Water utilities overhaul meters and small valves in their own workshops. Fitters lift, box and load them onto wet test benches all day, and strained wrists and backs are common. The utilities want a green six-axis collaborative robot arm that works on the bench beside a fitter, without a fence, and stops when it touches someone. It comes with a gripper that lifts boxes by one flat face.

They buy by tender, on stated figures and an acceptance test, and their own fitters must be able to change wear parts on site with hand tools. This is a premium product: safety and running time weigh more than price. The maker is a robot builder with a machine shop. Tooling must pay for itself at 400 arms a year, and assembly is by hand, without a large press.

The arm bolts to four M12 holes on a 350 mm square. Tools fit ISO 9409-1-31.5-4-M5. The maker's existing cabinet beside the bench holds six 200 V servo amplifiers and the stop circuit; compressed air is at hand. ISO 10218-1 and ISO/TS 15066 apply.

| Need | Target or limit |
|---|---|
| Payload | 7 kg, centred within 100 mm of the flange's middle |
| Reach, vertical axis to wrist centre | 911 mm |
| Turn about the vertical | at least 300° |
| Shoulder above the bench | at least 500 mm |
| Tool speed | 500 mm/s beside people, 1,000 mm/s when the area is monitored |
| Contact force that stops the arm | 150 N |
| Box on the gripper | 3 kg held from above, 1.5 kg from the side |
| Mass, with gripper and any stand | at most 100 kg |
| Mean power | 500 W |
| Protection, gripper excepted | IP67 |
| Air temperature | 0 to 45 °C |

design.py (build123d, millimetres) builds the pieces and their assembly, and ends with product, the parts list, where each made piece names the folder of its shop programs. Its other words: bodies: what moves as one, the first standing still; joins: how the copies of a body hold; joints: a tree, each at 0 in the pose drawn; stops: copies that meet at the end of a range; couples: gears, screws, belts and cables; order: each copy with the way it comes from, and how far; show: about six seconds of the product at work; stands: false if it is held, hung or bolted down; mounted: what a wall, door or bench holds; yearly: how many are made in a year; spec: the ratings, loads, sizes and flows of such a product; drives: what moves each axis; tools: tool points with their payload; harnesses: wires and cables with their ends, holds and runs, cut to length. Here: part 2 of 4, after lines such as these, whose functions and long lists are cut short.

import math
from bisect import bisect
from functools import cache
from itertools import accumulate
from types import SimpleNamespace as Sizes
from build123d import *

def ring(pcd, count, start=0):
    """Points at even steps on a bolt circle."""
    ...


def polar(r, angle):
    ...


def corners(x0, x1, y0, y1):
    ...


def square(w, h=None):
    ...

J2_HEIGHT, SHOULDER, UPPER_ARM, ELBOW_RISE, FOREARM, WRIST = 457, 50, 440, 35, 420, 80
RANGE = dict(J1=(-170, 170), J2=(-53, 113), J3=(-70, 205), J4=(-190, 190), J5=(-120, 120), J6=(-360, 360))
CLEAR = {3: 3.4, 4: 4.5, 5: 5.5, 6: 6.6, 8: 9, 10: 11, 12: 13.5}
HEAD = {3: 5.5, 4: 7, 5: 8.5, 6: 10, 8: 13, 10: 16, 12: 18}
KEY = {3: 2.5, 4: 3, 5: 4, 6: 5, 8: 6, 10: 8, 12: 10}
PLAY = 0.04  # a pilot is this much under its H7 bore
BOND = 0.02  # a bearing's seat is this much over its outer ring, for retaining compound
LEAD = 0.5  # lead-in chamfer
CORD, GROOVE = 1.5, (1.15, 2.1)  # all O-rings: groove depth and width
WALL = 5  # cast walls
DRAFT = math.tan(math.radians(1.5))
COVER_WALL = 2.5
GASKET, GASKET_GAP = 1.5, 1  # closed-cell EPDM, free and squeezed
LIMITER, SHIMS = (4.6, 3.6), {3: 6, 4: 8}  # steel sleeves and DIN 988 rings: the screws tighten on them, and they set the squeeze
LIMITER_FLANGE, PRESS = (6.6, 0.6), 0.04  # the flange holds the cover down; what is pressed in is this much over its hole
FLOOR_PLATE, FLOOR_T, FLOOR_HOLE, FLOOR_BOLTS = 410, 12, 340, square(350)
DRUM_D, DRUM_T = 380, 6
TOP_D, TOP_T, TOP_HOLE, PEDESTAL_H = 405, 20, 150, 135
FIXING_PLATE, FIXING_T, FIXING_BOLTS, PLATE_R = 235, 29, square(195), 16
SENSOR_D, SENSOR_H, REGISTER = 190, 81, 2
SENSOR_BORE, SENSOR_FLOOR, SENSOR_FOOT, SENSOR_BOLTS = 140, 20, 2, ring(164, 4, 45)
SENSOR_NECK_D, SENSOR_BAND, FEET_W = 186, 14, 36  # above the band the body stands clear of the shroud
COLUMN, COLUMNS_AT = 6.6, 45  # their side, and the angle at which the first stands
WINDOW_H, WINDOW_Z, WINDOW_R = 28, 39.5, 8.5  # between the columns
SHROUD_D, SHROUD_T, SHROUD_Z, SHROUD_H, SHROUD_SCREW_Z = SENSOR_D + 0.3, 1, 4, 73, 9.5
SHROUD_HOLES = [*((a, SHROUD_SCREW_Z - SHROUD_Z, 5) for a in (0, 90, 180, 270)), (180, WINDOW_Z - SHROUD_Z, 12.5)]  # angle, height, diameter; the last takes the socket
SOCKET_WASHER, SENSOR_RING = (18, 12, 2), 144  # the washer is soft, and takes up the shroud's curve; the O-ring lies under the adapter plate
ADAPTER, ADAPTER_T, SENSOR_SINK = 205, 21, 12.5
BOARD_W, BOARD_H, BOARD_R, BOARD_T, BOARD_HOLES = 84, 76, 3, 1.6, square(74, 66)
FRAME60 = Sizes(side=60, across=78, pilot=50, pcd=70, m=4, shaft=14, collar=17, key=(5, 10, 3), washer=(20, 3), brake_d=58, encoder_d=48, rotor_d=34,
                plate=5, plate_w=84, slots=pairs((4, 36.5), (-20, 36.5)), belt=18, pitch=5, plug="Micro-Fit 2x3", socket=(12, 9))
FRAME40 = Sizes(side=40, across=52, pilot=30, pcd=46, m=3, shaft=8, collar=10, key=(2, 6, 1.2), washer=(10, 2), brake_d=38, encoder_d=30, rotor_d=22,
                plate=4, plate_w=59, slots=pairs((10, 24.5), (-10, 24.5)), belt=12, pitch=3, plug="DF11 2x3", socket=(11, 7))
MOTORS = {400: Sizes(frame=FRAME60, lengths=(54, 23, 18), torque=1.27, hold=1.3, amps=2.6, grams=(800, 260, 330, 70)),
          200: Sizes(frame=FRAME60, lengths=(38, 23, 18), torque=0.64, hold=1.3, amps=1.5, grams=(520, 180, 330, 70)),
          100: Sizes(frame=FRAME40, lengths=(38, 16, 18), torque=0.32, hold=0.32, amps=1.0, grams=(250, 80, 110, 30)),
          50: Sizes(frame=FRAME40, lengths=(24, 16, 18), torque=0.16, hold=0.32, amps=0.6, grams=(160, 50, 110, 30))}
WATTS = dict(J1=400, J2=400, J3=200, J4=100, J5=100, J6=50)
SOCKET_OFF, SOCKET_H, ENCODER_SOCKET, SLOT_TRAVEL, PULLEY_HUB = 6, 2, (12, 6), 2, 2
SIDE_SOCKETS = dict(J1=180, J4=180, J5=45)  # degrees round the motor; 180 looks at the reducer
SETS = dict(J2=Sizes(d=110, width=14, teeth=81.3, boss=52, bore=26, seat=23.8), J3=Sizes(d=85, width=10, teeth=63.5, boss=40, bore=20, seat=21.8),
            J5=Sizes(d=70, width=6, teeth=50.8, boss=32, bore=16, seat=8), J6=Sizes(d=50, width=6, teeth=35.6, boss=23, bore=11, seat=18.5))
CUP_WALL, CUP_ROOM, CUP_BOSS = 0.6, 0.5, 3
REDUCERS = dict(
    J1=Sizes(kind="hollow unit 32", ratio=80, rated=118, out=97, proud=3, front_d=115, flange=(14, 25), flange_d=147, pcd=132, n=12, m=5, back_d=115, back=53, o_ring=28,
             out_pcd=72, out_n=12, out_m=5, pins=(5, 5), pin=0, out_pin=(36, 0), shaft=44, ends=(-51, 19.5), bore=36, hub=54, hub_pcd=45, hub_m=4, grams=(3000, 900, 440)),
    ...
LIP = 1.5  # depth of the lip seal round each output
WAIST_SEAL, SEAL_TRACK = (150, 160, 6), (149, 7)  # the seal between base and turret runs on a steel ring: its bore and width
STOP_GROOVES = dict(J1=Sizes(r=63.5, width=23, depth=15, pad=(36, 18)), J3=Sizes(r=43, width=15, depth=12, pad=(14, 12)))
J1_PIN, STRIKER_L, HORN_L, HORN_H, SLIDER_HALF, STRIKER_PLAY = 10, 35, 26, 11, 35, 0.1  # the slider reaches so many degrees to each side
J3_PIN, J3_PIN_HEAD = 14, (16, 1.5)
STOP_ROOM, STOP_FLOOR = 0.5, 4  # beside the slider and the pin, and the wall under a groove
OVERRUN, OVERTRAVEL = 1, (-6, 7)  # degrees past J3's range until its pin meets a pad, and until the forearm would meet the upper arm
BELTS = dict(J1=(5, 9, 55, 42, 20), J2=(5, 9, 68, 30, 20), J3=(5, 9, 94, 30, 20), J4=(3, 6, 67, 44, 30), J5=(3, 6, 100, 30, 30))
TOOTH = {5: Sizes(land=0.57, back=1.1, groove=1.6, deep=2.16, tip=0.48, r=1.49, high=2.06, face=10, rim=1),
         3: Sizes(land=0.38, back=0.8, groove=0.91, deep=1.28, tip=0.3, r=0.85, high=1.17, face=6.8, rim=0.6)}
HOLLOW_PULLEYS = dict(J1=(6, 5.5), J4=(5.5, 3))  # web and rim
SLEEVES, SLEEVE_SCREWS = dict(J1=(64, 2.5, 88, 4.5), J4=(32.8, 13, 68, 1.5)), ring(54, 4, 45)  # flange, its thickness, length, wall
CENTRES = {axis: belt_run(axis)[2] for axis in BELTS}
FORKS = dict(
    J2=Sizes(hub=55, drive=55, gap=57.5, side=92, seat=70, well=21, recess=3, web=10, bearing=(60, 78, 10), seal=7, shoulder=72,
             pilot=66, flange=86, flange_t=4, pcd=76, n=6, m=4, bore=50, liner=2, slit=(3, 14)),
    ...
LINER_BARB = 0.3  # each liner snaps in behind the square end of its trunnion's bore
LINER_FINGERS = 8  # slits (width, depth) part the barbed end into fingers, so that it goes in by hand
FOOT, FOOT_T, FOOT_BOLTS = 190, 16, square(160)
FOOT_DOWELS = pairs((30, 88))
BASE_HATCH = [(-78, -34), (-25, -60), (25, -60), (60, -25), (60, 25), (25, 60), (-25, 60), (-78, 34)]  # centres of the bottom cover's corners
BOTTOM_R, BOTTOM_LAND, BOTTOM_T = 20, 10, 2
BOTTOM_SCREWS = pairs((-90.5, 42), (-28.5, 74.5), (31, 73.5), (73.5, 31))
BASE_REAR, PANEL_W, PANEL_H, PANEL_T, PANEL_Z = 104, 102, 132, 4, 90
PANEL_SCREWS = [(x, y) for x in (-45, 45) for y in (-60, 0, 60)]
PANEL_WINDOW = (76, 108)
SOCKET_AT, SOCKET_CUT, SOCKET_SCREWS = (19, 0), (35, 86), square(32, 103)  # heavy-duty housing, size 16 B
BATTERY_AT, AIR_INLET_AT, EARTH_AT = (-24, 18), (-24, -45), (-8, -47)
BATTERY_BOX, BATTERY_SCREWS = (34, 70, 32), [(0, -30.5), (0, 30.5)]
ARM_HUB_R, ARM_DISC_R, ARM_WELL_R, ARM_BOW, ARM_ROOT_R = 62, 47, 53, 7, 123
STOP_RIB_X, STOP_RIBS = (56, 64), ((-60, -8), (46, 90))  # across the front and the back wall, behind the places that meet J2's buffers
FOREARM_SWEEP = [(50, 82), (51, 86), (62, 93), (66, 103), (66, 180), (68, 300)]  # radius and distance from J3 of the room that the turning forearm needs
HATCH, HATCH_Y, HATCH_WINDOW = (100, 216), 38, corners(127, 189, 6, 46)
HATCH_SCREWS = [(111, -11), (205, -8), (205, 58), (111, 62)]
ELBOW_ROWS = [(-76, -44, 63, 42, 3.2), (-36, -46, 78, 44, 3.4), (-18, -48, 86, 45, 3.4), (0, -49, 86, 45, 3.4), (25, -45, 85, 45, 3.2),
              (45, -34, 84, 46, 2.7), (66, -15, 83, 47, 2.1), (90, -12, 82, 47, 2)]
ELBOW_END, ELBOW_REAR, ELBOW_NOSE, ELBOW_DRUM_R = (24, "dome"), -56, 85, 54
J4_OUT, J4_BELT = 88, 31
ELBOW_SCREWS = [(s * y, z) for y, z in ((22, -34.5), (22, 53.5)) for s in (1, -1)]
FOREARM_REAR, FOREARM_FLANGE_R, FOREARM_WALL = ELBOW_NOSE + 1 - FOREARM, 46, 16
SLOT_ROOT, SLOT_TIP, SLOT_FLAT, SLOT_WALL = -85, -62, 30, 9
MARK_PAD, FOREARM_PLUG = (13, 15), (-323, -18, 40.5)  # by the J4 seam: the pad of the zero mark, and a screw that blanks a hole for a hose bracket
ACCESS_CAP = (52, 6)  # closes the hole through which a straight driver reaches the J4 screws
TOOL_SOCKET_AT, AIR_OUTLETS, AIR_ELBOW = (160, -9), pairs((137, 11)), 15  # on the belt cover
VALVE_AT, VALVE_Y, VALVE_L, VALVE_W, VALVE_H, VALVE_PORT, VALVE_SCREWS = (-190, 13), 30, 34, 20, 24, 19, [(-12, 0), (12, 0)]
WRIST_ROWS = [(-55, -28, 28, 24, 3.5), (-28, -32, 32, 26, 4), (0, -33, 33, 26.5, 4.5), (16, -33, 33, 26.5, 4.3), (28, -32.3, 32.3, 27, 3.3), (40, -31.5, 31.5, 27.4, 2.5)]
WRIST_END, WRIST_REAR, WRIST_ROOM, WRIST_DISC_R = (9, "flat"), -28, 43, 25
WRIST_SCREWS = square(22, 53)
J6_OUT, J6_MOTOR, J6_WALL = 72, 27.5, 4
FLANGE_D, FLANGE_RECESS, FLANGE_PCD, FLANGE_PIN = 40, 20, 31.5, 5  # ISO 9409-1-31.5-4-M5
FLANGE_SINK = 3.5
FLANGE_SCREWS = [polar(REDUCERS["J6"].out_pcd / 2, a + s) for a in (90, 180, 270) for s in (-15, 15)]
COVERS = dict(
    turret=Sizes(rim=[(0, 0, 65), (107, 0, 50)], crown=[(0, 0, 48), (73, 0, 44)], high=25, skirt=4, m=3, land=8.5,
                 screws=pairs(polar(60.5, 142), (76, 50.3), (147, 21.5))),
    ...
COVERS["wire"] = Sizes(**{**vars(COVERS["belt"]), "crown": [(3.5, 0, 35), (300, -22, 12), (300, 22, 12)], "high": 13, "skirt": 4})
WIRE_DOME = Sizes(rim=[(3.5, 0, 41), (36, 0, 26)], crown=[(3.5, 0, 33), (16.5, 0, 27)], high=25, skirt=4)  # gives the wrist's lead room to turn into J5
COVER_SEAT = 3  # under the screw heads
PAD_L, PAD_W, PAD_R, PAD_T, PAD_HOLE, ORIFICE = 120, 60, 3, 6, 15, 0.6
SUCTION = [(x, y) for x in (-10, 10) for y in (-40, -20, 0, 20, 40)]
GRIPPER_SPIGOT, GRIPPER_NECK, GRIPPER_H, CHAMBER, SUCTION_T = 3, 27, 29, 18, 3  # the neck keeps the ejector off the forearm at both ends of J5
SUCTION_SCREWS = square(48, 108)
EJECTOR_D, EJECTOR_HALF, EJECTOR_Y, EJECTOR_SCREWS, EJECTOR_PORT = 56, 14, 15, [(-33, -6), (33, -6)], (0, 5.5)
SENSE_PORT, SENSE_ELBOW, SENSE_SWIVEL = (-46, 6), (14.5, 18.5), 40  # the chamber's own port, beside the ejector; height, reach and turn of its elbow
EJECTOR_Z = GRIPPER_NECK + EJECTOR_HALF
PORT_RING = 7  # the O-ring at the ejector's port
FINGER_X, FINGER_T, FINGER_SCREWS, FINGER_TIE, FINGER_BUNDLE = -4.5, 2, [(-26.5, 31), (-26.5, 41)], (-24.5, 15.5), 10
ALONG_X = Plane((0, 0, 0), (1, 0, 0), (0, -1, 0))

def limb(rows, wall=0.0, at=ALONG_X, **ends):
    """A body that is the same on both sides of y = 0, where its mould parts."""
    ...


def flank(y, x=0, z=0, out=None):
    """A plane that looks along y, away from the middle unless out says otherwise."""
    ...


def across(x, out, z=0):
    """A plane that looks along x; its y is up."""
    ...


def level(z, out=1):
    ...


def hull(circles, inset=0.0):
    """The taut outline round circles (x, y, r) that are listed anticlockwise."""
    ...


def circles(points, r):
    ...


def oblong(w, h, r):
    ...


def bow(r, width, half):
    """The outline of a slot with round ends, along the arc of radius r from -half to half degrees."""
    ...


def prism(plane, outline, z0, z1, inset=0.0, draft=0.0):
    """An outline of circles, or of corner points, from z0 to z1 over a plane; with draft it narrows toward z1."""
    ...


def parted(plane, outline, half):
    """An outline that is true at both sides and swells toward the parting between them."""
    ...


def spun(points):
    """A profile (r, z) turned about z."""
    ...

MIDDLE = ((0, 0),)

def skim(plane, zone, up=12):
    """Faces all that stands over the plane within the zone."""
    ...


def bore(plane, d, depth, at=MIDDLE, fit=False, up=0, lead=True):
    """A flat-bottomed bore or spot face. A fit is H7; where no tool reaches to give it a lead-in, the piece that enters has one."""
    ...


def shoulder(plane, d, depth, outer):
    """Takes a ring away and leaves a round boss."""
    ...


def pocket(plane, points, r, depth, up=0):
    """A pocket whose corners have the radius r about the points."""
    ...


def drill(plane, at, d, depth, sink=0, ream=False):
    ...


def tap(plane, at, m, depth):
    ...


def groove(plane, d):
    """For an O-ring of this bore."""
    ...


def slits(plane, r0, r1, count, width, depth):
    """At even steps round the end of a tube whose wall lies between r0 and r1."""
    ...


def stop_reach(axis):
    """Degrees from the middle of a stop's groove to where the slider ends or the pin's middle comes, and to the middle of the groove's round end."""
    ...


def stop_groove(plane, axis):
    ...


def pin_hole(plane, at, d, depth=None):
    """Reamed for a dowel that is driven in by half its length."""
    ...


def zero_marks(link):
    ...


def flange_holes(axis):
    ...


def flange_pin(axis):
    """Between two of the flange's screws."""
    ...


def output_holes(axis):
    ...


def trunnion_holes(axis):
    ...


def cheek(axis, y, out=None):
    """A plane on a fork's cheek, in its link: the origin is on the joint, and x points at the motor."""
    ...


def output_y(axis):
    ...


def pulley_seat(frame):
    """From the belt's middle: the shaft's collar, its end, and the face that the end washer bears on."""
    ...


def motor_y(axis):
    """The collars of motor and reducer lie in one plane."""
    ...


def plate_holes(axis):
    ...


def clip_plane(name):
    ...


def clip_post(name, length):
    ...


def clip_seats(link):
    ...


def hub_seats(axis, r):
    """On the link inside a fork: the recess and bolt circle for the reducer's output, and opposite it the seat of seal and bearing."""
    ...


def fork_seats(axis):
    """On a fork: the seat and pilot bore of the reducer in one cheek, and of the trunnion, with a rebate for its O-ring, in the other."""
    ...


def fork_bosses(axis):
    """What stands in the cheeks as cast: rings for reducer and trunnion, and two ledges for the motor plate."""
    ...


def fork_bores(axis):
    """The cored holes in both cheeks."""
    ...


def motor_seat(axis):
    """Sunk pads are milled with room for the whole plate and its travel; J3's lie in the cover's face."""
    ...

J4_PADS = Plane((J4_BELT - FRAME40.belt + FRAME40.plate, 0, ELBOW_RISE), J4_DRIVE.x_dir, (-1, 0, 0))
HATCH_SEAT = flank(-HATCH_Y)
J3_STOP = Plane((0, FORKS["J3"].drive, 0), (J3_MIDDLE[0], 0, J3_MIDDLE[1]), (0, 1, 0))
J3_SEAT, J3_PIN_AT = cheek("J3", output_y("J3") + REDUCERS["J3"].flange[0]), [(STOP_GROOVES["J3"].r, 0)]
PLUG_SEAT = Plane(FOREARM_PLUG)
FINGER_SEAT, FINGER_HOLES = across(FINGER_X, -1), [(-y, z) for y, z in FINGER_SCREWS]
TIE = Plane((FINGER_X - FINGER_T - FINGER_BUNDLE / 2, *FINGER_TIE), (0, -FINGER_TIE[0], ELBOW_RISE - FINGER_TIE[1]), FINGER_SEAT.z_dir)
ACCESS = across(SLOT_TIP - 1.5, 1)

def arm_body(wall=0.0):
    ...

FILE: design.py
def hatch(grow, lift=0.0, slope=3 * DRAFT):
    """The notch that the cable cover fills."""
    x0, x1, y = HATCH[0] - grow, HATCH[1] + grow, -HATCH_Y - lift
    return prism(Plane.XY, [(x0 - 30 * slope, y - 30), (x1 + 30 * slope, y - 30), (x1, y), (x0, y)], -60, 110)


def arm_gap(grow):
    """The room in which the elbow swings, with a scoop for the forearm at each end of its range."""
    half, sweep = FORKS["J3"].gap + grow, [(radius + 0.8 * grow, x - grow / 2) for radius, x in FOREARM_SWEEP]
    scoop = across(0, 1, ELBOW_RISE) * spun([(0, sweep[0][1]), *sweep, (0, sweep[-1][1])])
    return [prism(ALONG_X, [(UPPER_ARM, 0, ARM_ROOT_R + grow)], -half, half),
            *(Pos(UPPER_ARM, 0, 0) * Rot(0, 90 - limit - past, 0) * scoop for limit, past in zip(RANGE["J3"], OVERTRAVEL))]


@cache
def upper_arm_skin():
    with BuildPart() as skin:
        add(arm_body())
        add(parted(cheek("J3", 0, 1), COVERS["arm"].rim, FORKS["J3"].side))
        add([prism(flank(s * 30), [(0, 0, r + 1)], 0, FORKS["J2"].hub - 27.5, draft=2 * DRAFT) for s, r in ((1, ARM_WELL_R), (-1, ARM_DISC_R))])
        add(prism(flank(FORKS["J2"].drive), [(0, 0, REDUCERS["J2"].front_d / 2 - 1)], 3, 2 - FORKS["J2"].well, draft=2 * DRAFT), mode=Mode.SUBTRACT)
        add(hatch(0, 2), mode=Mode.SUBTRACT)
    return skin.part


@cache
def upper_arm_core():
    hub, fork, cover = FORKS["J2"], FORKS["J3"], COVERS["arm"]
    with BuildPart() as core:
        add(arm_body(WALL))
        add(prism(cheek("J3", 0, 1), cover.rim, -fork.side - 8, fork.side + 8, cover.land))
        add(arm_gap(WALL), mode=Mode.SUBTRACT)
        add(fork_bosses("J3"), mode=Mode.SUBTRACT)
        add(prism(J3_SEAT, [(0, 0, 42), (*J3_PIN_AT[0], J3_PIN)], fork.gap + 1 - J3_SEAT.origin.Y, 2), mode=Mode.SUBTRACT)  # holds the stop pin
        add(prism(flank(output_y("J2") - hub.web - 2), [(-15, 0, ARM_WELL_R + 15)], 0, 40), mode=Mode.SUBTRACT)
        add(prism(flank(hub.seal + hub.bearing[2] + 3 - hub.hub), [(0, 0, ARM_DISC_R - 1)], 0, 25), mode=Mode.SUBTRACT)
        add([hatch(WALL, 1 - WALL), *(prism(HATCH_SEAT, [(x, y, 4.5)], 0, -12) for x, y in HATCH_SCREWS)], mode=Mode.SUBTRACT)
        add([clip_post("arm", 47), clip_post("arm_pe", 30)], mode=Mode.SUBTRACT)
        add([prism(ALONG_X, corners(*STOP_RIB_X, *rib), -hub.hub, hub.hub) for rib in STOP_RIBS], mode=Mode.SUBTRACT)
        add(prism(HATCH_SEAT, circles(HATCH_WINDOW, 9), -12, 10))
        add(prism(flank(-30), [(0, 0, hub.shoulder / 2 - 2.5)], 0, 35))
        add(fork_bores("J3"))
        add(arm_gap(0))
    return core.part


def make_upper_arm():
    fork, cover = FORKS["J3"], COVERS["arm"]
    with BuildPart() as arm:
        add(upper_arm_skin())
        add(upper_arm_core(), mode=Mode.SUBTRACT)
        hub_seats("J2", ARM_WELL_R)
        for side in (1, -1):
            skim(cheek("J3", side * fork.side), corners(-56, 225, -56, 56))
            tap(cheek("J3", side * fork.side), cover.screws, cover.m, 7.5)
        fork_seats("J3")
        motor_seat("J3")
        bore(J3_SEAT, J3_PIN_HEAD[0], J3_PIN_HEAD[1] + 0.1, J3_PIN_AT, up=4)
        bore(J3_SEAT, J3_PIN, J3_SEAT.origin.Y - fork.gap + 1, J3_PIN_AT, fit=True, lead=False)
        pocket(HATCH_SEAT, corners(HATCH[0] + 10, HATCH[1] - 10, -34, 84), 10, 0, up=4)
        tap(HATCH_SEAT, HATCH_SCREWS, 3, 7)
        clip_seats("upper arm")
        zero_marks("upper arm")
    return arm.part


@cache
def elbow_body(wall=0.0):
    return limb(ELBOW_ROWS, wall, start=ELBOW_END)


def behind(x):
    return prism(across(x, -1), square(300), 0, 80)


@cache
def elbow_skin():
    with BuildPart() as skin:
        add(elbow_body())
        add(parted(flank(0, out=1), [(0, 0, ELBOW_DRUM_R)], FORKS["J3"].hub - 1))
        add([behind(ELBOW_REAR - 2), prism(across(ELBOW_NOSE + 2.5, 1), square(300), 0, 20)], mode=Mode.SUBTRACT)
    return skin.part


@cache
def elbow_core():
    hub, unit, nose = FORKS["J3"], REDUCERS["J4"], across(0, 1, ELBOW_RISE)
    seat, pads, floor = J4_OUT - unit.flange[1], J4_PADS.origin.X, hub.drive - STOP_GROOVES["J3"].depth - STOP_FLOOR
    with BuildPart() as core:
        add([elbow_body(WALL - 0.5), prism(flank(0, out=-1), [(0, 0, ELBOW_DRUM_R - 4)], -floor, hub.hub - WALL)])
        add(prism(nose, square(300), ELBOW_REAR - 8, seat - 10), mode=Mode.INTERSECT)
        add([prism(flank(y), [(0, 0, r)], 0, 20) for y, r in ((output_y("J3") - hub.web - 2, 35), (hub.seal + hub.bearing[2] + 3 - hub.hub, 36))], mode=Mode.SUBTRACT)
        add([prism(J4_PADS, corners(28, 61, s * 21.5, s * 50), -10, 2) for s in (1, -1)], mode=Mode.SUBTRACT)  # motor pads
        add(prism(flank(0, out=1), [(0, 0, 22.8)], -33, output_y("J3") - hub.web - 2))  # way to the J3 screws
        add([prism(across(ELBOW_REAR, -1), [(y, z, 4), (1.5 * y, 19 + 1.3 * (z - 19), 9)], -11, 12) for y, z in ELBOW_SCREWS], mode=Mode.SUBTRACT)
        add(prism(clip_plane("elbow_pe"), [(0, 0, 6), (-16, 0, 9)], -10, 2), mode=Mode.SUBTRACT)
        add([prism(FINGER_SEAT, circles(FINGER_HOLES, 4.5), -10, 2), prism(FINGER_SEAT, circles([FINGER_HOLES[0], (44, 36), (44, 44), FINGER_HOLES[1]], 5), -10.5, -2)], mode=Mode.SUBTRACT)
        add(flank(floor) * spun(corners(31, ELBOW_DRUM_R + 0.5, 0, 20)), mode=Mode.SUBTRACT)  # under the stop's groove
        add(nose * spun([(0, seat - 14), (29.5, seat - 14), (29.5, seat + 2), (40, seat + 2), (40, ELBOW_NOSE + 8), (0, ELBOW_NOSE + 8)]))
        add(prism(flank(-25), [(0, 0, hub.shoulder / 2 - 2.5)], 6.5, 30))
    return core.part


def make_elbow():
    unit = REDUCERS["J4"]
    nose, seat, rear = across(ELBOW_NOSE, 1, ELBOW_RISE), across(J4_OUT - unit.flange[1], 1, ELBOW_RISE), across(ELBOW_REAR, -1)
    with BuildPart() as elbow:
        add(elbow_skin())
        add(elbow_core(), mode=Mode.SUBTRACT)
        hub_seats("J3", ELBOW_DRUM_R)
        skim(nose, square(100))
        bore(nose, unit.flange_d + 1, ELBOW_NOSE - seat.origin.X)
        bore(seat, unit.back_d, unit.back - unit.flange[1] + 1, fit=True)
        tap(seat, flange_holes("J4"), unit.m, 8)
        pin_hole(seat, flange_pin("J4"), unit.pins[0])
        stop_groove(J3_STOP, "J3")
        skim(rear, corners(-50, 50, -50, 90))
        pocket(J4_PADS, corners(30, 57, -22, 22), 8, 0, up=4)
        tap(J4_PADS, plate_holes("J4"), 3, 7)
        tap(rear, ELBOW_SCREWS, 3, 7.5)
        pocket(FINGER_SEAT, FINGER_HOLES, 5.3, 0, up=4)
        tap(FINGER_SEAT, FINGER_HOLES, 3, 7)
        clip_seats("elbow")
        zero_marks("elbow")
    return elbow.part


def wrist_gap(grow):
    half, root, tip = FORKS["J5"].gap + 2 * grow, SLOT_ROOT - grow, SLOT_TIP - grow
    upper = [(60, 50), (root, 50), (root, 45 - grow / 4), (tip, SLOT_FLAT - grow / 4)]
    return prism(ALONG_X, upper + [(x, -z) for x, z in upper[::-1]], -half, half)


@cache
def forearm_skin():
    side, rim = FORKS["J5"].side + 2.5, COVERS["belt"].rim
    with BuildPart() as skin:
        add(Solid.make_loft([cheek("J5", y, 1) * hull(rim, inset) for y, inset in ((-side, 0.3), (0, -2.2), (side, 0.3))]))
        add(prism(across(FOREARM_REAR, 1), [(0, 0, FOREARM_FLANGE_R + 1)], -2.5, 7.5))
        add(prism(across(FOREARM_REAR, 1), [(0, 0, FOREARM_FLANGE_R + 0.6)], 7, 24, draft=0.15) & prism(ALONG_X, square(900), 1 - side, side - 1))
        add(parted(flank(0, FOREARM_REAR + MARK_PAD[0] / 2 - 1, FOREARM_FLANGE_R - 2, 1), oblong(MARK_PAD[0] + 2, 8, 1), MARK_PAD[1] / 2 - 3))
    return skin.part


@cache
def forearm_core():
    half, front = FORKS["J5"].side - WALL, J4_OUT - FOREARM + FOREARM_WALL + 2
    with BuildPart() as core:
        add(prism(ALONG_X, [(front + 8, -32, 8), (-60, -32, 8), (-60, 32, 8), (front + 8, 32, 8)], -half, half))
        add(wrist_gap(SLOT_WALL), mode=Mode.SUBTRACT)
        add([prism(cheek("J5", s * 27), [(x, y, 4.5), (x, 1.3 * y, 7)], 0, 10) for x, y in COVERS["belt"].screws[4:8] for s in (1, -1)], mode=Mode.SUBTRACT)
        add([prism(clip_plane("fore_pe"), [(0, 0, 5.5), (0, 12, 7)], -13, -2), prism(flank(VALVE_Y, *VALVE_AT, out=-1), oblong(36, 14, 4), -6, 2)], mode=Mode.SUBTRACT)
        for side, x0, x1, z in ((-1, front + 1, -268, 27), (-1, -256, -84, 24), (1, -172, -124, 21)):  # windows
            add(prism(flank(side * 30), circles(corners(x0 + 8, x1 - 8, 8 - z, z - 8), 8), 0, 16))
        add(fork_bores("J5"))
        add([wrist_gap(0), prism(ACCESS, [(0, 0, ACCESS_CAP[0] / 2 - 3)], -12, 4)])
    return core.part


def make_forearm():
    fork, unit, cover, c = FORKS["J5"], REDUCERS["J4"], COVERS["belt"], CENTRES["J5"]
    rear, out = across(FOREARM_REAR, -1), across(J4_OUT - FOREARM, -1)
    heads, valve = out.origin.X + FOREARM_WALL, flank(VALVE_Y, *VALVE_AT, out=-1)
    with BuildPart() as arm:
        add(forearm_skin())
        add(forearm_core(), mode=Mode.SUBTRACT)
        for side in (1, -1):
            skim(cheek("J5", side * fork.side), corners(-45, 258, -50, 50))
            pocket(cheek("J5", side * fork.side), corners(260, 316.4, -44, 44), 10, 0, up=4)  # up to the flange
            tap(cheek("J5", side * fork.side), cover.screws, cover.m, 8.5)
        fork_seats("J5")
        pocket(cheek("J5", fork.side), corners(c - 20, c + 16.5, -15.5, 15.5), 5.5, WALL + 2)  # the motor slides in to take the belt
        tap(cheek("J5", fork.side), plate_holes("J5"), 3, 7)
        pocket(flank(-fork.side), [(heads + 8.5, -26), (heads + 8.5, 26)], 8.5, fork.side + 26)  # seat of the J4 screws
        pocket(valve, square(28, 6), 6.5, 0, up=4)
        tap(valve, VALVE_SCREWS, 3, 10.5)
        clip_seats("forearm")
        skim(rear, square(100))
        bore(rear, unit.out, out.origin.X - FOREARM_REAR, fit=True)
        bore(out, SLEEVES["J4"][0] + 0.2, SLEEVES["J4"][1] + 0.2)  # the sleeve's head lines the wall
        bore(out, 22, FOREARM_WALL + 1)
        drill(out, output_holes("J4"), CLEAR[3], FOREARM_WALL + 1)
        pin_hole(out, [(-unit.out_pin[0], 0)], unit.pins[1])
        bore(ACCESS, ACCESS_CAP[0] + 4, 0, up=3)
        bore(ACCESS, *ACCESS_CAP, fit=True, lead=False)
        bore(ACCESS.offset(-ACCESS_CAP[1]), ACCESS_CAP[0] - 2, 3)
        bore(PLUG_SEAT, 9, 0, up=5)
        tap(PLUG_SEAT, MIDDLE, 4, 7.2)
        zero_marks("forearm")
    return arm.part


@cache
def wrist_body(wall=0.0):
    return limb(WRIST_ROWS, wall, start=WRIST_END)


@cache
def wrist_skin():
    with BuildPart() as skin:
        add(wrist_body())
        add([prism(flank(s * 15), [(0, 0, WRIST_DISC_R + 0.5)], 0, face - 13.5, draft=2 * DRAFT) for s, face in ((1, FORKS["J5"].drive), (-1, FORKS["J5"].hub))])
        add([behind(WRIST_REAR - 2), prism(across(J6_OUT - REDUCERS["J6"].flange[1] + 2, 1), square(100), 0, 20)], mode=Mode.SUBTRACT)
    return skin.part


@cache
def wrist_core():
    with BuildPart() as core:
        add(prism(across(0, 1), oblong(WRIST_ROOM, WRIST_ROOM, 7), WRIST_REAR - 8, J6_MOTOR - 2))
        add(prism(across(0, 1), [(0, 0, 13)], 0, J6_OUT - 6))
        add(prism(flank(-15), [(0, 0, 15)], 0, 20))
    return core.part


def make_wrist():
    unit = REDUCERS["J6"]
    nose, rear = across(J6_OUT - unit.flange[1], 1), across(WRIST_REAR, -1)
    heads, deep = across(J6_MOTOR + J6_WALL, 1), unit.back - unit.flange[1] + 0.5
    with BuildPart() as wrist:
        add(wrist_skin())
        add(wrist_core(), mode=Mode.SUBTRACT)
        hub_seats("J5", WRIST_DISC_R + 8)
        skim(nose, square(70))
        bore(nose, unit.back_d, deep, fit=True)
        bore(nose.offset(-deep), FRAME40.pilot, J6_WALL + 2, fit=True, lead=False)  # from the same side, so that motor and reducer are in line
        tap(nose, flange_holes("J6"), unit.m, 9)
        pin_hole(nose, flange_pin("J6"), unit.pins[0])
        bore(nose, 6.6, nose.origin.X - heads.origin.X, ring(FRAME40.pcd, 4, 45))
        drill(heads, ring(FRAME40.pcd, 4, 45), CLEAR[3], J6_WALL + 3)
        skim(rear, square(70))
        pocket(across(J6_MOTOR, -1), square(28), 6.5, 0, up=4)
        tap(rear, WRIST_SCREWS, 3, 7.5)
        zero_marks("wrist")
    return wrist.part


# ======== Moulded covers. z = 0 is the rim. Each is its outside less its room.


def dish(cover, wall=0.0):
    with BuildPart() as shape:
        rows = [(0, cover.rim, wall), (cover.skirt - 0.3 * wall, cover.rim, wall + cover.skirt * 2 * DRAFT), (cover.high - wall, cover.crown, 0.5 * wall)]
        add(Solid.make_loft([Pos(0, 0, z) * hull(outline, inset) for z, outline, inset in rows], True))
        fillet(shape.edges().group_by(Axis.Z)[-1], 6 - wall)
    return shape.part


def shelled(outside, room, screws, ways, seat=COVER_SEAT):
    """Sinks a pocket for each screw head, open the way given, and gives it a wall."""
    r = LIMITER_FLANGE[0] / 2 + 0.25
    wells = [[(x, y, r), (x + 20 * dx, y + 20 * dy, r)] for (x, y), (dx, dy) in zip(screws, ways)]
    with BuildPart() as outer:
        add(outside)
        add([prism(Plane.XY, well, seat, 45, draft=-DRAFT) for well in wells], mode=Mode.SUBTRACT)
        add([prism(Plane.XY, [(x, y, (LIMITER[0] - PRESS) / 2)], -1, seat + 1) for x, y in screws], mode=Mode.SUBTRACT)
    with BuildPart() as inner:
        add(room)
        add([prism(Plane.XY, well, -1, 45, -1.8, draft=-DRAFT) for well in wells], mode=Mode.SUBTRACT)
    return outer.part, inner.part


def outward(points, rim):
    """For each point, the way to the nearest place on the rim."""
    ways = [(rim.closest_points(Vertex(x, y, 0))[0] - Vector(x, y)).normalized() for x, y in points]
    return [(way.X, way.Y) for way in ways]


CAP_SEATS = dict(elbow=across(ELBOW_REAR, -1), wrist=across(WRIST_REAR, -1), cable=HATCH_SEAT)
CAP_SCREWS = dict(elbow=ELBOW_SCREWS, wrist=WRIST_SCREWS, cable=HATCH_SCREWS)


@cache
def cap_shape(name, wall=0.0):
    """A cap is cut from its link's skin."""
    rim = CAP_SEATS[name].offset(GASKET_GAP)
    with BuildPart() as cap:
        add(dict(elbow=elbow_body, wrist=wrist_body, cable=arm_body)[name](wall))
        add(hatch(-0.5 - wall, GASKET_GAP, -DRAFT) if name == "cable" else behind(rim.origin.X), mode=Mode.INTERSECT)
    return rim.location.inverse() * cap.part


def cap_rim(name):
    return cap_shape(name).faces().filter_by(Plane.XY).sort_by(Axis.Z)[0].outer_wire()


@cache
def cover_sides(name):
    if name in COVERS:
        cover = COVERS[name]
        sides = [dish(cover, wall) + dish(WIRE_DOME, wall) if name == "wire" else dish(cover, wall) for wall in (0, COVER_WALL)]
        return shelled(*sides, cover.screws, outward(cover.screws, hull(cover.rim)))
    return shelled(cap_shape(name), cap_shape(name, COVER_WALL), CAP_SCREWS[name], outward(CAP_SCREWS[name], cap_rim(name)))


def moulded(name, holes=()):
    outside, room = cover_sides(name)
    with BuildPart() as cover:
        add(outside)
        add([room, *holes], mode=Mode.SUBTRACT)
    return cover.part


def fitting_holes():
    return [prism(Plane.XY, [(*at, d / 2)], 10, COVERS["belt"].high) for at, d in zip([TOOL_SOCKET_AT, *AIR_OUTLETS], (12.2, 10.2, 10.2))]


def make_turret_cover():
    return moulded("turret")


def make_arm_cover():
    return moulded("arm")


def make_cable_cover():
    return moulded("cable")


def make_elbow_cap():
    return moulded("elbow")


def make_forearm_belt_cover():
    return moulded("belt", fitting_holes())


def make_forearm_wire_cover():
    return moulded("wire")


def make_wrist_cap():
    return moulded("wrist")


# ======== Flat pieces


def flat(outline, thickness, holes=(), windows=()):
    """A plate inside a wire, less round holes (points, diameter) and windows (wires)."""
    with BuildPart() as plate:
        with BuildSketch():
            add(Face(outline))
            for window in windows:
                add(Face(window), mode=Mode.SUBTRACT)
            for points, d in holes:
                with Locations(*points):
                    Circle(d / 2, mode=Mode.SUBTRACT)
        extrude(amount=thickness)
    return plate.part


def shifted(points, by):
    return [(x + by[0], y + by[1], *rest) for x, y, *rest in points]


def gasket(outer, inner, screws, m):
    with BuildSketch() as opening:
        add(Face(inner))
        for (x, y), (dx, dy) in zip(screws, outward(screws, outer)):
            add(Face(hull(circles([(x, y), (x + 20 * dx, y + 20 * dy)], m + 2))), mode=Mode.SUBTRACT)
    return flat(outer, GASKET, [(screws, LIMITER[0])], [opening.faces().sort_by(SortBy.AREA)[-1].outer_wire()])


def cover_gasket(name):
    cover = COVERS[name]
    return gasket(hull(cover.rim, 0.3), hull(cover.rim, 5), cover.screws, cover.m)


def cap_gasket(name):
    rim, middle = cap_rim(name), Face(cap_rim(name)).center()
    spots = [rim.position_at(k / 60) for k in range(60)]
    outer, inner = (Wire([Edge.make_spline([p + (middle - p).normalized() * inset for p in spots], periodic=True)]) for inset in (0.3, 4))
    return gasket(outer, inner, CAP_SCREWS[name], 3)


def make_turret_gasket():
    return cover_gasket("turret")


def make_arm_gasket():
    return cover_gasket("arm")


def make_forearm_gasket():
    return cover_gasket("belt")


def make_elbow_gasket():
    return cap_gasket("elbow")


def make_wrist_gasket():
    return cap_gasket("wrist")


def make_cable_cover_gasket():
    rim = Wire.make_polygon([edge.position_at(k / 8) for edge in cap_rim("cable").order_edges() for k in range(1 if edge.geom_type == GeomType.LINE else 8)])
    return gasket(rim, rim.offset_2d(-5, Kind.INTERSECTION), HATCH_SCREWS, 3)


def make_panel_gasket():
    return flat(hull(oblong(PANEL_W, PANEL_H, 6)), GASKET, [(PANEL_SCREWS, SHIMS[4])], [hull(oblong(*PANEL_WINDOW, 2))])


def make_bottom_gasket():
    rim = circles(BASE_HATCH, BOTTOM_R)
    return flat(hull(rim), GASKET, [(BOTTOM_SCREWS, SHIMS[3])], [hull(rim, BOTTOM_LAND)])


def make_bottom_cover():
    with BuildPart() as cover:
        add(flat(hull(circles(BASE_HATCH, BOTTOM_R)), BOTTOM_T))
        drill(level(BOTTOM_T), BOTTOM_SCREWS, CLEAR[3], BOTTOM_T + 0.3, sink=6.7)
    return cover.part


def make_connector_plate():
    holes = [(PANEL_SCREWS, CLEAR[4]), (shifted(BATTERY_SCREWS, BATTERY_AT), CLEAR[3]), ([BATTERY_AT], 10), ([AIR_INLET_AT], 10.5)]
    with BuildPart() as plate:
        add(flat(hull(oblong(PANEL_W, PANEL_H, 6)), PANEL_T, holes, [hull(shifted(oblong(*SOCKET_CUT, 3), SOCKET_AT))]))
        tap(level(PANEL_T), [*shifted(SOCKET_SCREWS, SOCKET_AT), EARTH_AT], 4, PANEL_T + 2)
    return plate.part

def motor_plate(frame):  # slotted, to tension the belt
    (x1, y), _, (x0, _), _ = frame.slots
    edge, lug = frame.plate_w / 2 - y, frame.pcd / math.sqrt(8)
    half = [(lug, lug, edge - 0.3), (x1 + SLOT_TRAVEL / 2, y, edge), (min(x0 - SLOT_TRAVEL / 2, 0.5 - lug), y, edge)]
    slots = [hull(circles([(x - SLOT_TRAVEL / 2, y), (x + SLOT_TRAVEL / 2, y)], CLEAR[frame.m] / 2)) for x, y in frame.slots]
    return flat(hull(half + [(x, -y, r) for x, y, r in half[::-1]]), frame.plate, [(MIDDLE, frame.pilot + 0.3), (ring(frame.pcd, 4, 45), CLEAR[frame.m])], slots)


def make_large_motor_plate():
    return motor_plate(FRAME60)


def make_small_motor_plate():
    return motor_plate(FRAME40)


def make_motor_spacer():  # lifts J5's motor plate into line with the reducer's pulley
    holes = [(x, 0) for x, _ in FRAME40.slots[::2]]
    return flat(hull(oblong(32, 7.4, 2)), motor_y("J5") - FORKS["J5"].side, [(holes, CLEAR[3])])


def make_harness_finger():  # the tie passes through the hole and round the end
    tie = lambda along, back: tuple(FINGER_SEAT.to_local_coords(TIE.from_local_coords((along, -back))))[:2]
    outline = [(*tie(3, -3), 1.5), (*tie(-3, -3), 1.5), (*tie(0, 5), 4), (*FINGER_HOLES[1], 4)]
    return flat(hull(outline), FINGER_T, [([*FINGER_HOLES, tie(0, 5)], CLEAR[3])])


# ======== Stops. Slider and pads are drawn about their joint's axis.


def wedge(a0, a1):
    return Face(Wire.make_polygon([(0, 0), polar(200, a0), polar(200, a1)]))


def make_j1_stop_slider():
    slot = STOP_GROOVES["J1"]
    with BuildPart() as slider:
        with BuildSketch():
            add(Face(bow(slot.r, slot.width - 2 * STOP_ROOM, 2 * SLIDER_HALF)))
            add(wedge(-SLIDER_HALF, SLIDER_HALF), mode=Mode.INTERSECT)
            fillet(vertices(), 1.5)
        extrude(amount=slot.depth)
        pin_hole(level(slot.depth), [(REDUCERS["J1"].pcd / 2, 0)], J1_PIN - PRESS, slot.depth + 2)
    return slider.part


def stop_pad(axis):
    """It fills the groove's end, and has room to swell at both sides."""
    slot, (start, half) = STOP_GROOVES[axis], stop_reach(axis)
    with BuildPart() as pad:
        with BuildSketch():
            add(Face(bow(slot.r, slot.pad[1], 60)))
            add(Rot(0, 0, -half) * Face(bow(slot.r, slot.width, half)), mode=Mode.INTERSECT)
            add(wedge(start - half, 20), mode=Mode.INTERSECT)
            if axis == "J3":
                with Locations(polar(slot.r, start - half)):
                    Circle(J3_PIN / 2, mode=Mode.SUBTRACT)
        extrude(amount=slot.depth)
    return pad.part


def make_j1_stop_pad():
    return stop_pad("J1")


def make_j3_stop_pad():
    return stop_pad("J3")


def stop_pin_profile():  # z = 0 is under its head, which the reducer's flange covers
    r, head, thick = (J3_PIN - BOND) / 2, J3_PIN_HEAD[0] / 2 - 0.2, J3_PIN_HEAD[1]
    tip = J3_STOP.origin.Y - STOP_GROOVES["J3"].depth + 2 * STOP_ROOM - (J3_SEAT.origin.Y - thick)
    return [(r - LEAD, tip), (r, tip + LEAD), (r, 0), (head, 0), (head, thick)], [(0, tip), (0, thick)]


def make_j3_stop_pin():
    return turned(*stop_pin_profile())


# ======== Pedestal and force sensor


def make_floor_plate():
    return flat(hull(oblong(FLOOR_PLATE, FLOOR_PLATE, 6)), FLOOR_T, [(MIDDLE, FLOOR_HOLE), (FLOOR_BOLTS, CLEAR[12])])


def tube(outer, inner, height):
    with BuildPart() as piece:
        with BuildSketch():
            Circle(outer / 2)
            Circle(inner / 2, mode=Mode.SUBTRACT)
        extrude(amount=height)
    return piece.part


def make_pedestal_drum():
    return tube(DRUM_D, DRUM_D - 2 * DRUM_T, PEDESTAL_H - TOP_T - FLOOR_T)


def make_pedestal_top():
    with BuildPart() as top:
        add(tube(TOP_D, TOP_HOLE, TOP_T))
        tap(level(TOP_T), FIXING_BOLTS, 12, TOP_T + 4)
    return top.part


def make_fixing_plate():
    with BuildPart() as plate:
        with BuildSketch():
            RectangleRounded(FIXING_PLATE, FIXING_PLATE, PLATE_R)
        extrude(amount=FIXING_T)
        bore(level(FIXING_T), SENSOR_D + 0.1, REGISTER, fit=True)
        bore(level(0, -1), 20, SENSOR_SINK, SENSOR_BOLTS)
        drill(level(0, -1), SENSOR_BOLTS + FIXING_BOLTS, CLEAR[12], FIXING_T + 0.3)
    return plate.part


def make_adapter_plate():  # also the sensor's lid
    with BuildPart() as plate:
        with BuildSketch():
            RectangleRounded(ADAPTER, ADAPTER, PLATE_R)
        extrude(amount=ADAPTER_T)
        bore(level(0, -1), SENSOR_NECK_D + 0.1, REGISTER, fit=True)
        groove(level(REGISTER, -1), SENSOR_RING)
        drill(level(0, -1), SENSOR_BOLTS, CLEAR[12], ADAPTER_T + 1)
        bore(level(ADAPTER_T), 20, SENSOR_SINK, SENSOR_BOLTS)
        tap(level(ADAPTER_T), FOOT_BOLTS, 10, ADAPTER_T + 3.5)
        drill(level(ADAPTER_T), FOOT_DOWELS, FLANGE_PIN, 7, ream=True)
    return plate.part


SENSOR_SIDES = [Plane((*polar(SENSOR_D / 2, a), 0), (*polar(1, a + 90), 0), (*polar(1, a), 0)) for a in (0, 90, 180, 270)]


def turned(outside, inside):
    """A lathe piece between two profiles (r, z), both listed from its lower end up."""
    with BuildPart() as piece:
        with BuildSketch(Plane.XZ):
            Polygon(*outside, *inside[::-1], align=None)
        revolve(axis=Axis.Z)
    return piece.part


def sensor_profile():
    r, neck = SENSOR_D / 2, SENSOR_NECK_D / 2
    return [(r - LEAD, 0), (r, LEAD), (r, SENSOR_BAND), (neck, SENSOR_BAND + r - neck), (neck, SENSOR_H - LEAD), (neck - LEAD, SENSOR_H)]


def make_sensor_body():  # a closed bottom on four feet, four square columns and a top ring; the columns stand on its own axes
    upright = lambda plane: Plane(Rot(0, 0, -COLUMNS_AT) * plane.location)
    rows = (WINDOW_Z - WINDOW_H / 2 + WINDOW_R, WINDOW_Z + WINDOW_H / 2 - WINDOW_R)
    with BuildPart() as sensor:
        add(turned(sensor_profile(), [(SENSOR_BORE / 2, 0), (SENSOR_BORE / 2, SENSOR_FOOT), (0, SENSOR_FOOT), (0, SENSOR_FLOOR), (SENSOR_BORE / 2, SENSOR_FLOOR), (SENSOR_BORE / 2, SENSOR_H)]))
        tap(upright(level(SENSOR_H)), SENSOR_BOLTS, 12, 21.5)
        tap(upright(level(SENSOR_FLOOR)), BOARD_HOLES, 3, 7.5)
        tap(upright(level(0, -1)), SENSOR_BOLTS, 12, 18.5)
        for side in SENSOR_SIDES:
            for width, heights in ((COLUMN, rows), (FEET_W - WINDOW_R, (-WINDOW_R, SENSOR_FOOT - WINDOW_R))):  # both flanks of this side's column, and of its foot
                for u in ((width / 2 + WINDOW_R, 66), (-66, -width / 2 - WINDOW_R)):
                    pocket(side, corners(*u, *heights), WINDOW_R, 47)
            pocket(side.offset(-28), corners(SENSOR_BORE / 2, SENSOR_NECK_D / 2 - COLUMN - WINDOW_R, *rows), WINDOW_R, SENSOR_D / 2 - 16)  # the inner face of the next
            tap(upright(side), [(0, SHROUD_SCREW_Z)], 4, 8)
    return sensor.part


def make_shroud():  # screwed at its lower edge only, so that it carries no load
    with BuildPart() as shroud:
        add(tube(SHROUD_D + 2 * SHROUD_T, SHROUD_D, SHROUD_H))
        add([prism(SENSOR_SIDES[angle // 90], [(0, z, d / 2)], -2, 3) for angle, z, d in SHROUD_HOLES], mode=Mode.SUBTRACT)
    return shroud.part


def make_sensor_board():
    return flat(hull(oblong(BOARD_W, BOARD_H, BOARD_R)), BOARD_T, [(BOARD_HOLES, 3.2)])


# ======== Turned pieces of the joints


def trunnion_profile(axis):
    fork = FORKS[axis]
    journal, pilot, flange, way = (fork.bearing[0] - 0.01) / 2, (fork.pilot - PLAY) / 2, fork.flange / 2, fork.bore / 2
    step = fork.hub - fork.seat + 1
    tip = fork.hub - fork.seat - fork.seal - fork.bearing[2]
    outside = [(journal - LEAD, tip), (journal, tip + LEAD), (journal, step), (pilot - LEAD, step), (pilot, step + LEAD), (pilot, 0), (flange, 0),
               (flange, fork.flange_t - LEAD), (flange - LEAD, fork.flange_t)]
    return outside, [(way, tip), (way, fork.flange_t - 1), (way + 1, fork.flange_t)]


def trunnion(axis):
    fork = FORKS[axis]
    with BuildPart() as piece:
        add(turned(*trunnion_profile(axis)))
        drill(level(fork.flange_t), trunnion_holes(axis), CLEAR[fork.m], fork.flange_t + 0.5)
    return piece.part


def make_j2_trunnion():
    return trunnion("J2")


def make_j3_trunnion():
    return trunnion("J3")


def make_j5_trunnion():
    return trunnion("J5")


def liner_profile(axis):  # keeps the harness off the trunnion's steel; z = 0 is under its collar
    fork = FORKS[axis]
    r, wall, end = (fork.bore - PLAY) / 2, fork.liner, trunnion_profile(axis)[0][0][1] - fork.flange_t
    way, barb, tip = fork.bore / 2 - wall, fork.bore / 2 + LINER_BARB, end - 1.5 * wall
    return ([(r - 0.1, tip), (barb, end - 0.4), (barb, end - 0.2), (r, end - 0.2), (r, 0), (r + 2.5, 0), (r + 2.5, wall)],
            [(way + 0.4 * wall, tip), (way, tip + 0.4 * wall), (way, 0), (way + wall, wall)])


def liner(axis):
    fork, (outside, inside) = FORKS[axis], liner_profile(axis)
    with BuildPart() as piece:
        add(turned(outside, inside))
        slits(level(outside[0][1], -1), fork.bore / 2 - fork.liner, fork.bore / 2 + LINER_BARB, LINER_FINGERS, *fork.slit)
    return piece.part


def make_j2_liner():
    return liner("J2")


def make_j3_liner():
    return liner("J3")


def make_j5_liner():
    return liner("J5")


def sleeve_profile(axis):
    r, (flange, thick, length, wall) = REDUCERS[axis].bore / 2 - 1, SLEEVES[axis]
    return ([(r - 0.3, -length), (r, 0.3 - length), (r, 0), (flange / 2, 0), (flange / 2, thick)],
            [(r - wall + LEAD, -length), (r - wall, LEAD - length), (r - wall, thick - 1.5), (r - wall + 1.5, thick)])


def make_j1_cable_sleeve():
    with BuildPart() as sleeve:
        add(turned(*sleeve_profile("J1")))
        drill(level(SLEEVES["J1"][1]), SLEEVE_SCREWS, CLEAR[3], SLEEVES["J1"][1] + 0.5)
    return sleeve.part


def make_j4_cable_sleeve():
    return turned(*sleeve_profile("J4"))


def tip_radius(pitch, teeth):
    return teeth * pitch / math.tau - TOOTH[pitch].land


def groove_arcs(pitch, teeth, off=0.0):
    """The groove on +x, or a path that stays off it: the centres of its bottom and of one tip, where these two arcs meet, and where the tip meets the rim."""
    tooth, r = TOOTH[pitch], tip_radius(pitch, teeth)
    a, b, c = r - tooth.deep + tooth.groove, r - tooth.tip, tooth.groove + tooth.tip
    angle = math.degrees(math.acos((a * a + b * b - c * c) / (2 * a * b)))
    bottom, tip = Vector(a, 0), Vector(polar(b, angle))
    return bottom, tip, bottom + (tip - bottom) * ((tooth.groove - off) / c), Vector(polar(r + off, angle))


def toothed(pitch, teeth, z0, z1):
    tooth, r, (_, tip, flank_, rim) = TOOTH[pitch], tip_radius(pitch, teeth), groove_arcs(pitch, teeth)
    corner = [flank_, tip + ((flank_ + rim) / 2 - tip).normalized() * tooth.tip, rim]
    before = [Vector(p.X, -p.Y) for p in corner[::-1]]
    arcs = [before, [before[-1], Vector(r - tooth.deep, 0), flank_], corner, [rim, Vector(polar(r, 180 / teeth)), before[0].rotate(Axis.Z, 360 / teeth)]]
    outline = Wire([Edge.make_three_point_arc(*(p.rotate(Axis.Z, 360 * k / teeth) for p in arc)) for k in range(teeth) for arc in arcs])
    return Solid.extrude(Pos(0, 0, z0) * Face(outline), (0, 0, z1 - z0))


def hollow_pulley_profile(axis):  # z = 0 seats on the end of the reducer's hollow shaft
    unit, (web, rim), r = REDUCERS[axis], HOLLOW_PULLEYS[axis], tip_radius(BELTS[axis][0], BELTS[axis][3])
    return [(r, -web), (r, rim)], [(unit.bore / 2, -web), (unit.bore / 2, 0), (unit.hub / 2, 0), (unit.hub / 2, rim - LEAD), (unit.hub / 2 + LEAD, rim)]


def hollow_pulley(axis):
    unit, (web, rim) = REDUCERS[axis], HOLLOW_PULLEYS[axis]
    with BuildPart() as pulley:
        add(toothed(BELTS[axis][0], BELTS[axis][3], -web, rim))
        add(spun([(0, -web), *hollow_pulley_profile(axis)[1], (0, rim)]), mode=Mode.SUBTRACT)
        drill(level(-web, -1), ring(unit.hub_pcd, 6), CLEAR[unit.hub_m], web + 0.3)
    return pulley.part


def make_j1_pulley():
    return hollow_pulley("J1")


def make_j4_pulley():
    return hollow_pulley("J4")


def tool_flange_profile():  # spigot, register and recess are turned in one chucking
    r, register, recess, seat = (FLANGE_D - PLAY / 2) / 2, REDUCERS["J6"].out / 2, FLANGE_RECESS / 2, J6_OUT - WRIST
    return ([(r - 0.3, seat - 2), (r, seat - 1.7), (r, -LEAD), (r - LEAD, 0)],
            [(register + 0.3, seat - 2), (register, seat - 1.7), (register, seat), (recess, seat), (recess, -0.8), (recess + 0.8, 0)])


def make_tool_flange():  # ISO 9409-1-31.5-4-M5
    thick, (x, y) = WRIST - J6_OUT, REDUCERS["J6"].out_pin
    with BuildPart() as flange:
        add(turned(*tool_flange_profile()))
        pin_hole(level(-thick, -1), [(x, -y)], REDUCERS["J6"].pins[1])
        bore(level(0), 6, FLANGE_SINK, FLANGE_SCREWS)
        drill(level(-FLANGE_SINK), FLANGE_SCREWS, CLEAR[3], thick - FLANGE_SINK + 0.5)
        pin_hole(level(0), [(FLANGE_PCD / 2, 0)], FLANGE_PIN, thick + 0.5)
        tap(level(0), ring(FLANGE_PCD, 4, 45), 5, thick + 2)
    return flange.part


# ======== Gripper. z = 0 is the tool flange's face.

GRIPPER_TOP = GRIPPER_NECK + GRIPPER_H
EJECTOR_SEAT = Plane((PAD_W / 2, EJECTOR_Y, EJECTOR_Z), (0, 1, 0), (1, 0, 0))


def make_gripper_body():
    with BuildPart() as block:
        with BuildSketch(Plane.XY.offset(-GRIPPER_SPIGOT)):
            RectangleRounded(PAD_W, PAD_L, PAD_R)
        extrude(amount=GRIPPER_TOP + GRIPPER_SPIGOT)
        shoulder(level(-GRIPPER_SPIGOT, -1), FLANGE_D + 4, GRIPPER_SPIGOT + GRIPPER_NECK, 136)
        shoulder(level(-GRIPPER_SPIGOT, -1), FLANGE_RECESS - PLAY, GRIPPER_SPIGOT, 46)  # ISO 9409-1 spigot
        drill(level(0, -1), [(FLANGE_PCD / 2, 0)], FLANGE_PIN + 0.1, 6, ream=True)  # the spigot centres, and the dowel only clocks
        pocket(level(GRIPPER_TOP), square(PAD_W - 34, PAD_L - 34), 7, CHAMBER)
        drill(level(0, -1), ring(FLANGE_PCD, 4, 45), CLEAR[5], GRIPPER_TOP - CHAMBER + 1)
        tap(level(GRIPPER_TOP), SUCTION_SCREWS, 3, 7.5)
        bore(EJECTOR_SEAT, PORT_RING + 2 * CORD, GROOVE[0], [EJECTOR_PORT])
        drill(EJECTOR_SEAT, [EJECTOR_PORT], 5.5, 11)
        tap(EJECTOR_SEAT, EJECTOR_SCREWS, 4, 9.5)
        tap(EJECTOR_SEAT, [SENSE_PORT], 5, 12)
    return block.part


def make_suction_gasket():
    return flat(hull(oblong(PAD_W, PAD_L, PAD_R)), GASKET, [(SUCTION_SCREWS, SHIMS[3])], [hull(oblong(PAD_W - 20, PAD_L - 20, 7))])


def make_suction_plate():
    with BuildPart() as plate:
        add(flat(hull(oblong(PAD_W, PAD_L, PAD_R)), SUCTION_T))
        drill(level(SUCTION_T), SUCTION, ORIFICE, SUCTION_T + 0.3)
        drill(level(SUCTION_T), SUCTION_SCREWS, CLEAR[3], SUCTION_T + 0.3, sink=6.9)
    return plate.part


def make_foam_pad():  # the small holes pass the heads of the suction plate's screws
    return flat(hull(oblong(PAD_W, PAD_L, PAD_R)), PAD_T, [(SUCTION, PAD_HOLE), (SUCTION_SCREWS, 7.5)])


# ======== Bought parts


def rod(d, z0, z1, x=0, y=0):
    return prism(Plane.XY, [(x, y, d / 2)], z0, z1)


def hexagon(flats, z0, z1):
    return prism(Plane.XY, ring(flats / math.cos(math.pi / 6), 6), z0, z1)


def solid(adds, cuts=()):
    with BuildPart() as part:
        add(list(adds))
        if cuts:
            add(list(cuts), mode=Mode.SUBTRACT)
    return part.part


def make_screw(standard, m, length):
    r, head, key = m / 2, HEAD[m] / 2, KEY[m] if standard == "ISO4762" else KEY[m] - 0.5
    top = {"ISO4762": [(r, 0), (head, 0), (head, 0.9 * m), (head - 0.1 * m, m), (0, m)],
           "ISO7380": [(r, 0), (0.95 * m, 0), (0.95 * m, 0.08 * m), (0.8 * m, 0.32 * m), (0.42 * m, 0.55 * m), (0, 0.55 * m)],
           "ISO10642": [(r, -0.62 * m), (1.12 * m, 0), (0, 0)]}[standard]
    high = top[-1][1]
    return solid([spun([(0, -length), (0.78 * r, -length), (r, 0.22 * r - length), *top])], [hexagon(key, high - 0.5 * m, high)])


def keyway(frame, z0, z1, play=0.0):
    width, _, depth = frame.key
    return prism(Plane.XY, corners(frame.shaft / 2 - depth, frame.shaft / 2 - depth + width + 10 * play, -(width + play) / 2, (width + play) / 2), z0, z1)


def keyed_end(frame):
    """The end of a motor's or reducer's shaft; z = 0 is the belt's middle."""
    (collar, tip, _), r = pulley_seat(frame), frame.shaft / 2
    stub = spun([(0, collar), (r, collar), (r, tip - 0.3), (r - 0.3, tip), (0, tip)])
    return solid([stub], [keyway(frame, tip - frame.key[1], tip), rod(frame.m, collar + 1, tip)])


def keyed_bore(frame, z0, z1):
    """It has a lead-in at z0."""
    r = (frame.shaft + PLAY / 2) / 2
    return [spun([(0, z0), (r + 0.3, z0), (r, z0 + 0.3), (r, z1), (0, z1)]), keyway(frame, z0, z1, PLAY / 4)]


def make_key(frame):
    tip = pulley_seat(frame)[1]
    return solid([keyway(frame, tip - frame.key[1], tip)])


def make_end_washer(frame):
    (d, thick), hole, sink = frame.washer, CLEAR[frame.m] / 2, 1.12 * frame.m
    return turned([(d / 2, 0), (d / 2, thick)], [(hole, 0), (hole, thick - sink + hole), (sink, thick)])


def motor_depths(watts):
    return [-z for z in accumulate(MOTORS[watts].lengths)]


def make_motor_stator(watts):
    frame, end = MOTORS[watts].frame, motor_depths(watts)[0]
    case = prism(Plane.XY, square(frame.side), end, 0) & rod(frame.across, end, 0)
    holes = [rod(frame.m, -2.2 * frame.m, 0, x, y) for x, y in ring(frame.pcd, 4, 45)]
    r = (frame.pilot - PLAY) / 2
    pilot = spun([(0, 0), (r, 0), (r, 2.5 - LEAD), (r - LEAD, 2.5), (0, 2.5)])
    return solid([case, pilot], [*holes, rod(frame.rotor_d + 1, end + 3, -4), rod(frame.collar + 0.1, end, 3)])


def make_motor_rotor(watts):
    frame, (stator, brake, _) = MOTORS[watts].frame, motor_depths(watts)
    return solid([rod(frame.collar, brake - 6, frame.belt + pulley_seat(frame)[0]), rod(frame.rotor_d, stator + 3.1, -4.1), Pos(0, 0, frame.belt) * keyed_end(frame)])


def make_motor_brake(watts):
    frame, (stator, brake, _) = MOTORS[watts].frame, motor_depths(watts)
    return solid([rod(frame.brake_d, brake, stator)], [rod(frame.collar + 0.1, brake, stator)])


def motor_sockets(axis):
    """The mouths of the power and the encoder socket: at the rear, or at the side where a cover lies close behind the motor."""
    frame, (_, brake, end) = MOTORS[WATTS[axis]].frame, motor_depths(WATTS[axis])
    if axis in SIDE_SOCKETS:
        return [Rot(0, 0, SIDE_SOCKETS[axis]) * across(frame.encoder_d / 2 + SOCKET_H, 1, (brake + end) / 2).location * Pos(s * (SOCKET_OFF + 2 * (frame is FRAME60)), 0) for s in (-1, 1)]
    return [level(end - SOCKET_H, -1).location * Pos(0, s * SOCKET_OFF) for s in ((1, -1) if axis == "J6" else (-1, 1))]


def make_motor_encoder(axis):
    frame, (_, brake, end) = MOTORS[WATTS[axis]].frame, motor_depths(WATTS[axis])
    sockets = [prism(Plane(mouth), square(*size), -SOCKET_H - 6, 0) for mouth, size in zip(motor_sockets(axis), (frame.socket, ENCODER_SOCKET))]
    return solid([rod(frame.encoder_d, end, brake), *sockets], [rod(frame.collar + 1, brake - 7, brake)])


def output_depth(axis):
    unit = REDUCERS[axis]
    return unit.flange[1] - 2 if unit.bore else unit.disc


def output_thread(axis):
    return min(2 * REDUCERS[axis].out_m + 1, 13, output_depth(axis) - 0.7)


def hub_span(axis):
    """The end of a hollow input shaft that takes the pulley, and where that thicker part begins."""
    unit = REDUCERS[axis]
    return (unit.ends[1], 0.4) if unit.ends[1] > 0 else (unit.ends[0], -unit.back - 0.4)


def make_reducer_seal(axis):
    unit = REDUCERS[axis]
    return solid([spun(corners(unit.out / 2 - PLAY / 2, unit.out / 2 + LIP, -unit.proud - 3, -unit.proud))])


def o_ring_seat(axis):
    """Radius and height of the groove's floor, on the pilot that enters the casting. J3's lies over the disc, where the wall is thick."""
    unit = REDUCERS[axis]
    return (unit.front_d if axis in FORKS else unit.back_d) / 2 - GROOVE[0], -unit.o_ring


def face_ring(axis):
    """The bore of the O-ring in the output's face, outside all its holes."""
    return REDUCERS[axis].out - 6


def make_o_ring(d):
    with BuildPart() as seal:
        Torus((d + CORD) / 2, CORD / 2)
    return seal.part


def make_shaft_seal(d, od, width):  # two lips, drawn free
    back, lip = d / 2 + 0.5, d / 2 - 0.2
    return turned([(od / 2 + 0.1, 0), (od / 2 + 0.1, width)], [(back, 0), (lip, 0.25 * width), (back, 0.5 * width), (lip, 0.75 * width), (back, width)])


def make_seal_track():
    return tube(WAIST_SEAL[0], *SEAL_TRACK)


def make_sealing_cap(d, high):
    r = d / 2 + 0.15
    return turned([(r - LEAD, -high), (r, 1 - high), (r, 0)], [(r - 2, -high), (r - 2, -2), (0, -2), (0, 0)])


def pin_slot(at, d, z0, z1):
    """Long toward the middle, so that the pilot centres and the dowel only clocks."""
    x, y = Vector(at).normalized().X * 0.2, Vector(at).normalized().Y * 0.2
    return prism(Plane.XY, circles(shifted([(-x, -y), (x, y)], at), (d + PLAY / 2) / 2), z0, z1)


def spline_span(axis):
    """The heights of the circular spline's two faces."""
    seat = -REDUCERS[axis].disc - SETS[axis].seat
    return seat - SETS[axis].width, seat


def input_seats(axis):
    """Bore, diameter and both faces of the input shaft's bearings: in the back cover, and in the output's disc."""
    unit = REDUCERS[axis]
    return [(d, od, z, z + width) for (d, od, width), z in zip(unit.bearings, (unit.ends[0] + 0.2, -unit.disc))]


def make_input_bearing(axis, k):  # drawn as one ring
    d, od, z0, z1 = input_seats(axis)[k]
    return solid([spun(corners(d / 2 + 0.05, od / 2, z0, z1))])


def set_room(axis):
    """What a housing keeps free for cup, wave generator and input bearing."""
    unit, r, (back, front) = REDUCERS[axis], SETS[axis].teeth / 2, spline_span(axis)
    with BuildPart() as room:
        add(spun([(0, back - 0.3), (r + 0.05, back - 0.3), (r + 0.05, front), (r + CUP_ROOM, front), (r + CUP_ROOM, -unit.disc - 2), (r - 2, CUP_ROOM - unit.disc), (0, CUP_ROOM - unit.disc)]))
        for _, od, z0, z1 in input_seats(axis)[:1]:
            add(rod(od + 3, -unit.back, z1), mode=Mode.SUBTRACT)
            add([rod(od, z0, z1), rod(unit.shaft + 5, -unit.back, z0)])  # the second clears the pulley's hub
    return room.part
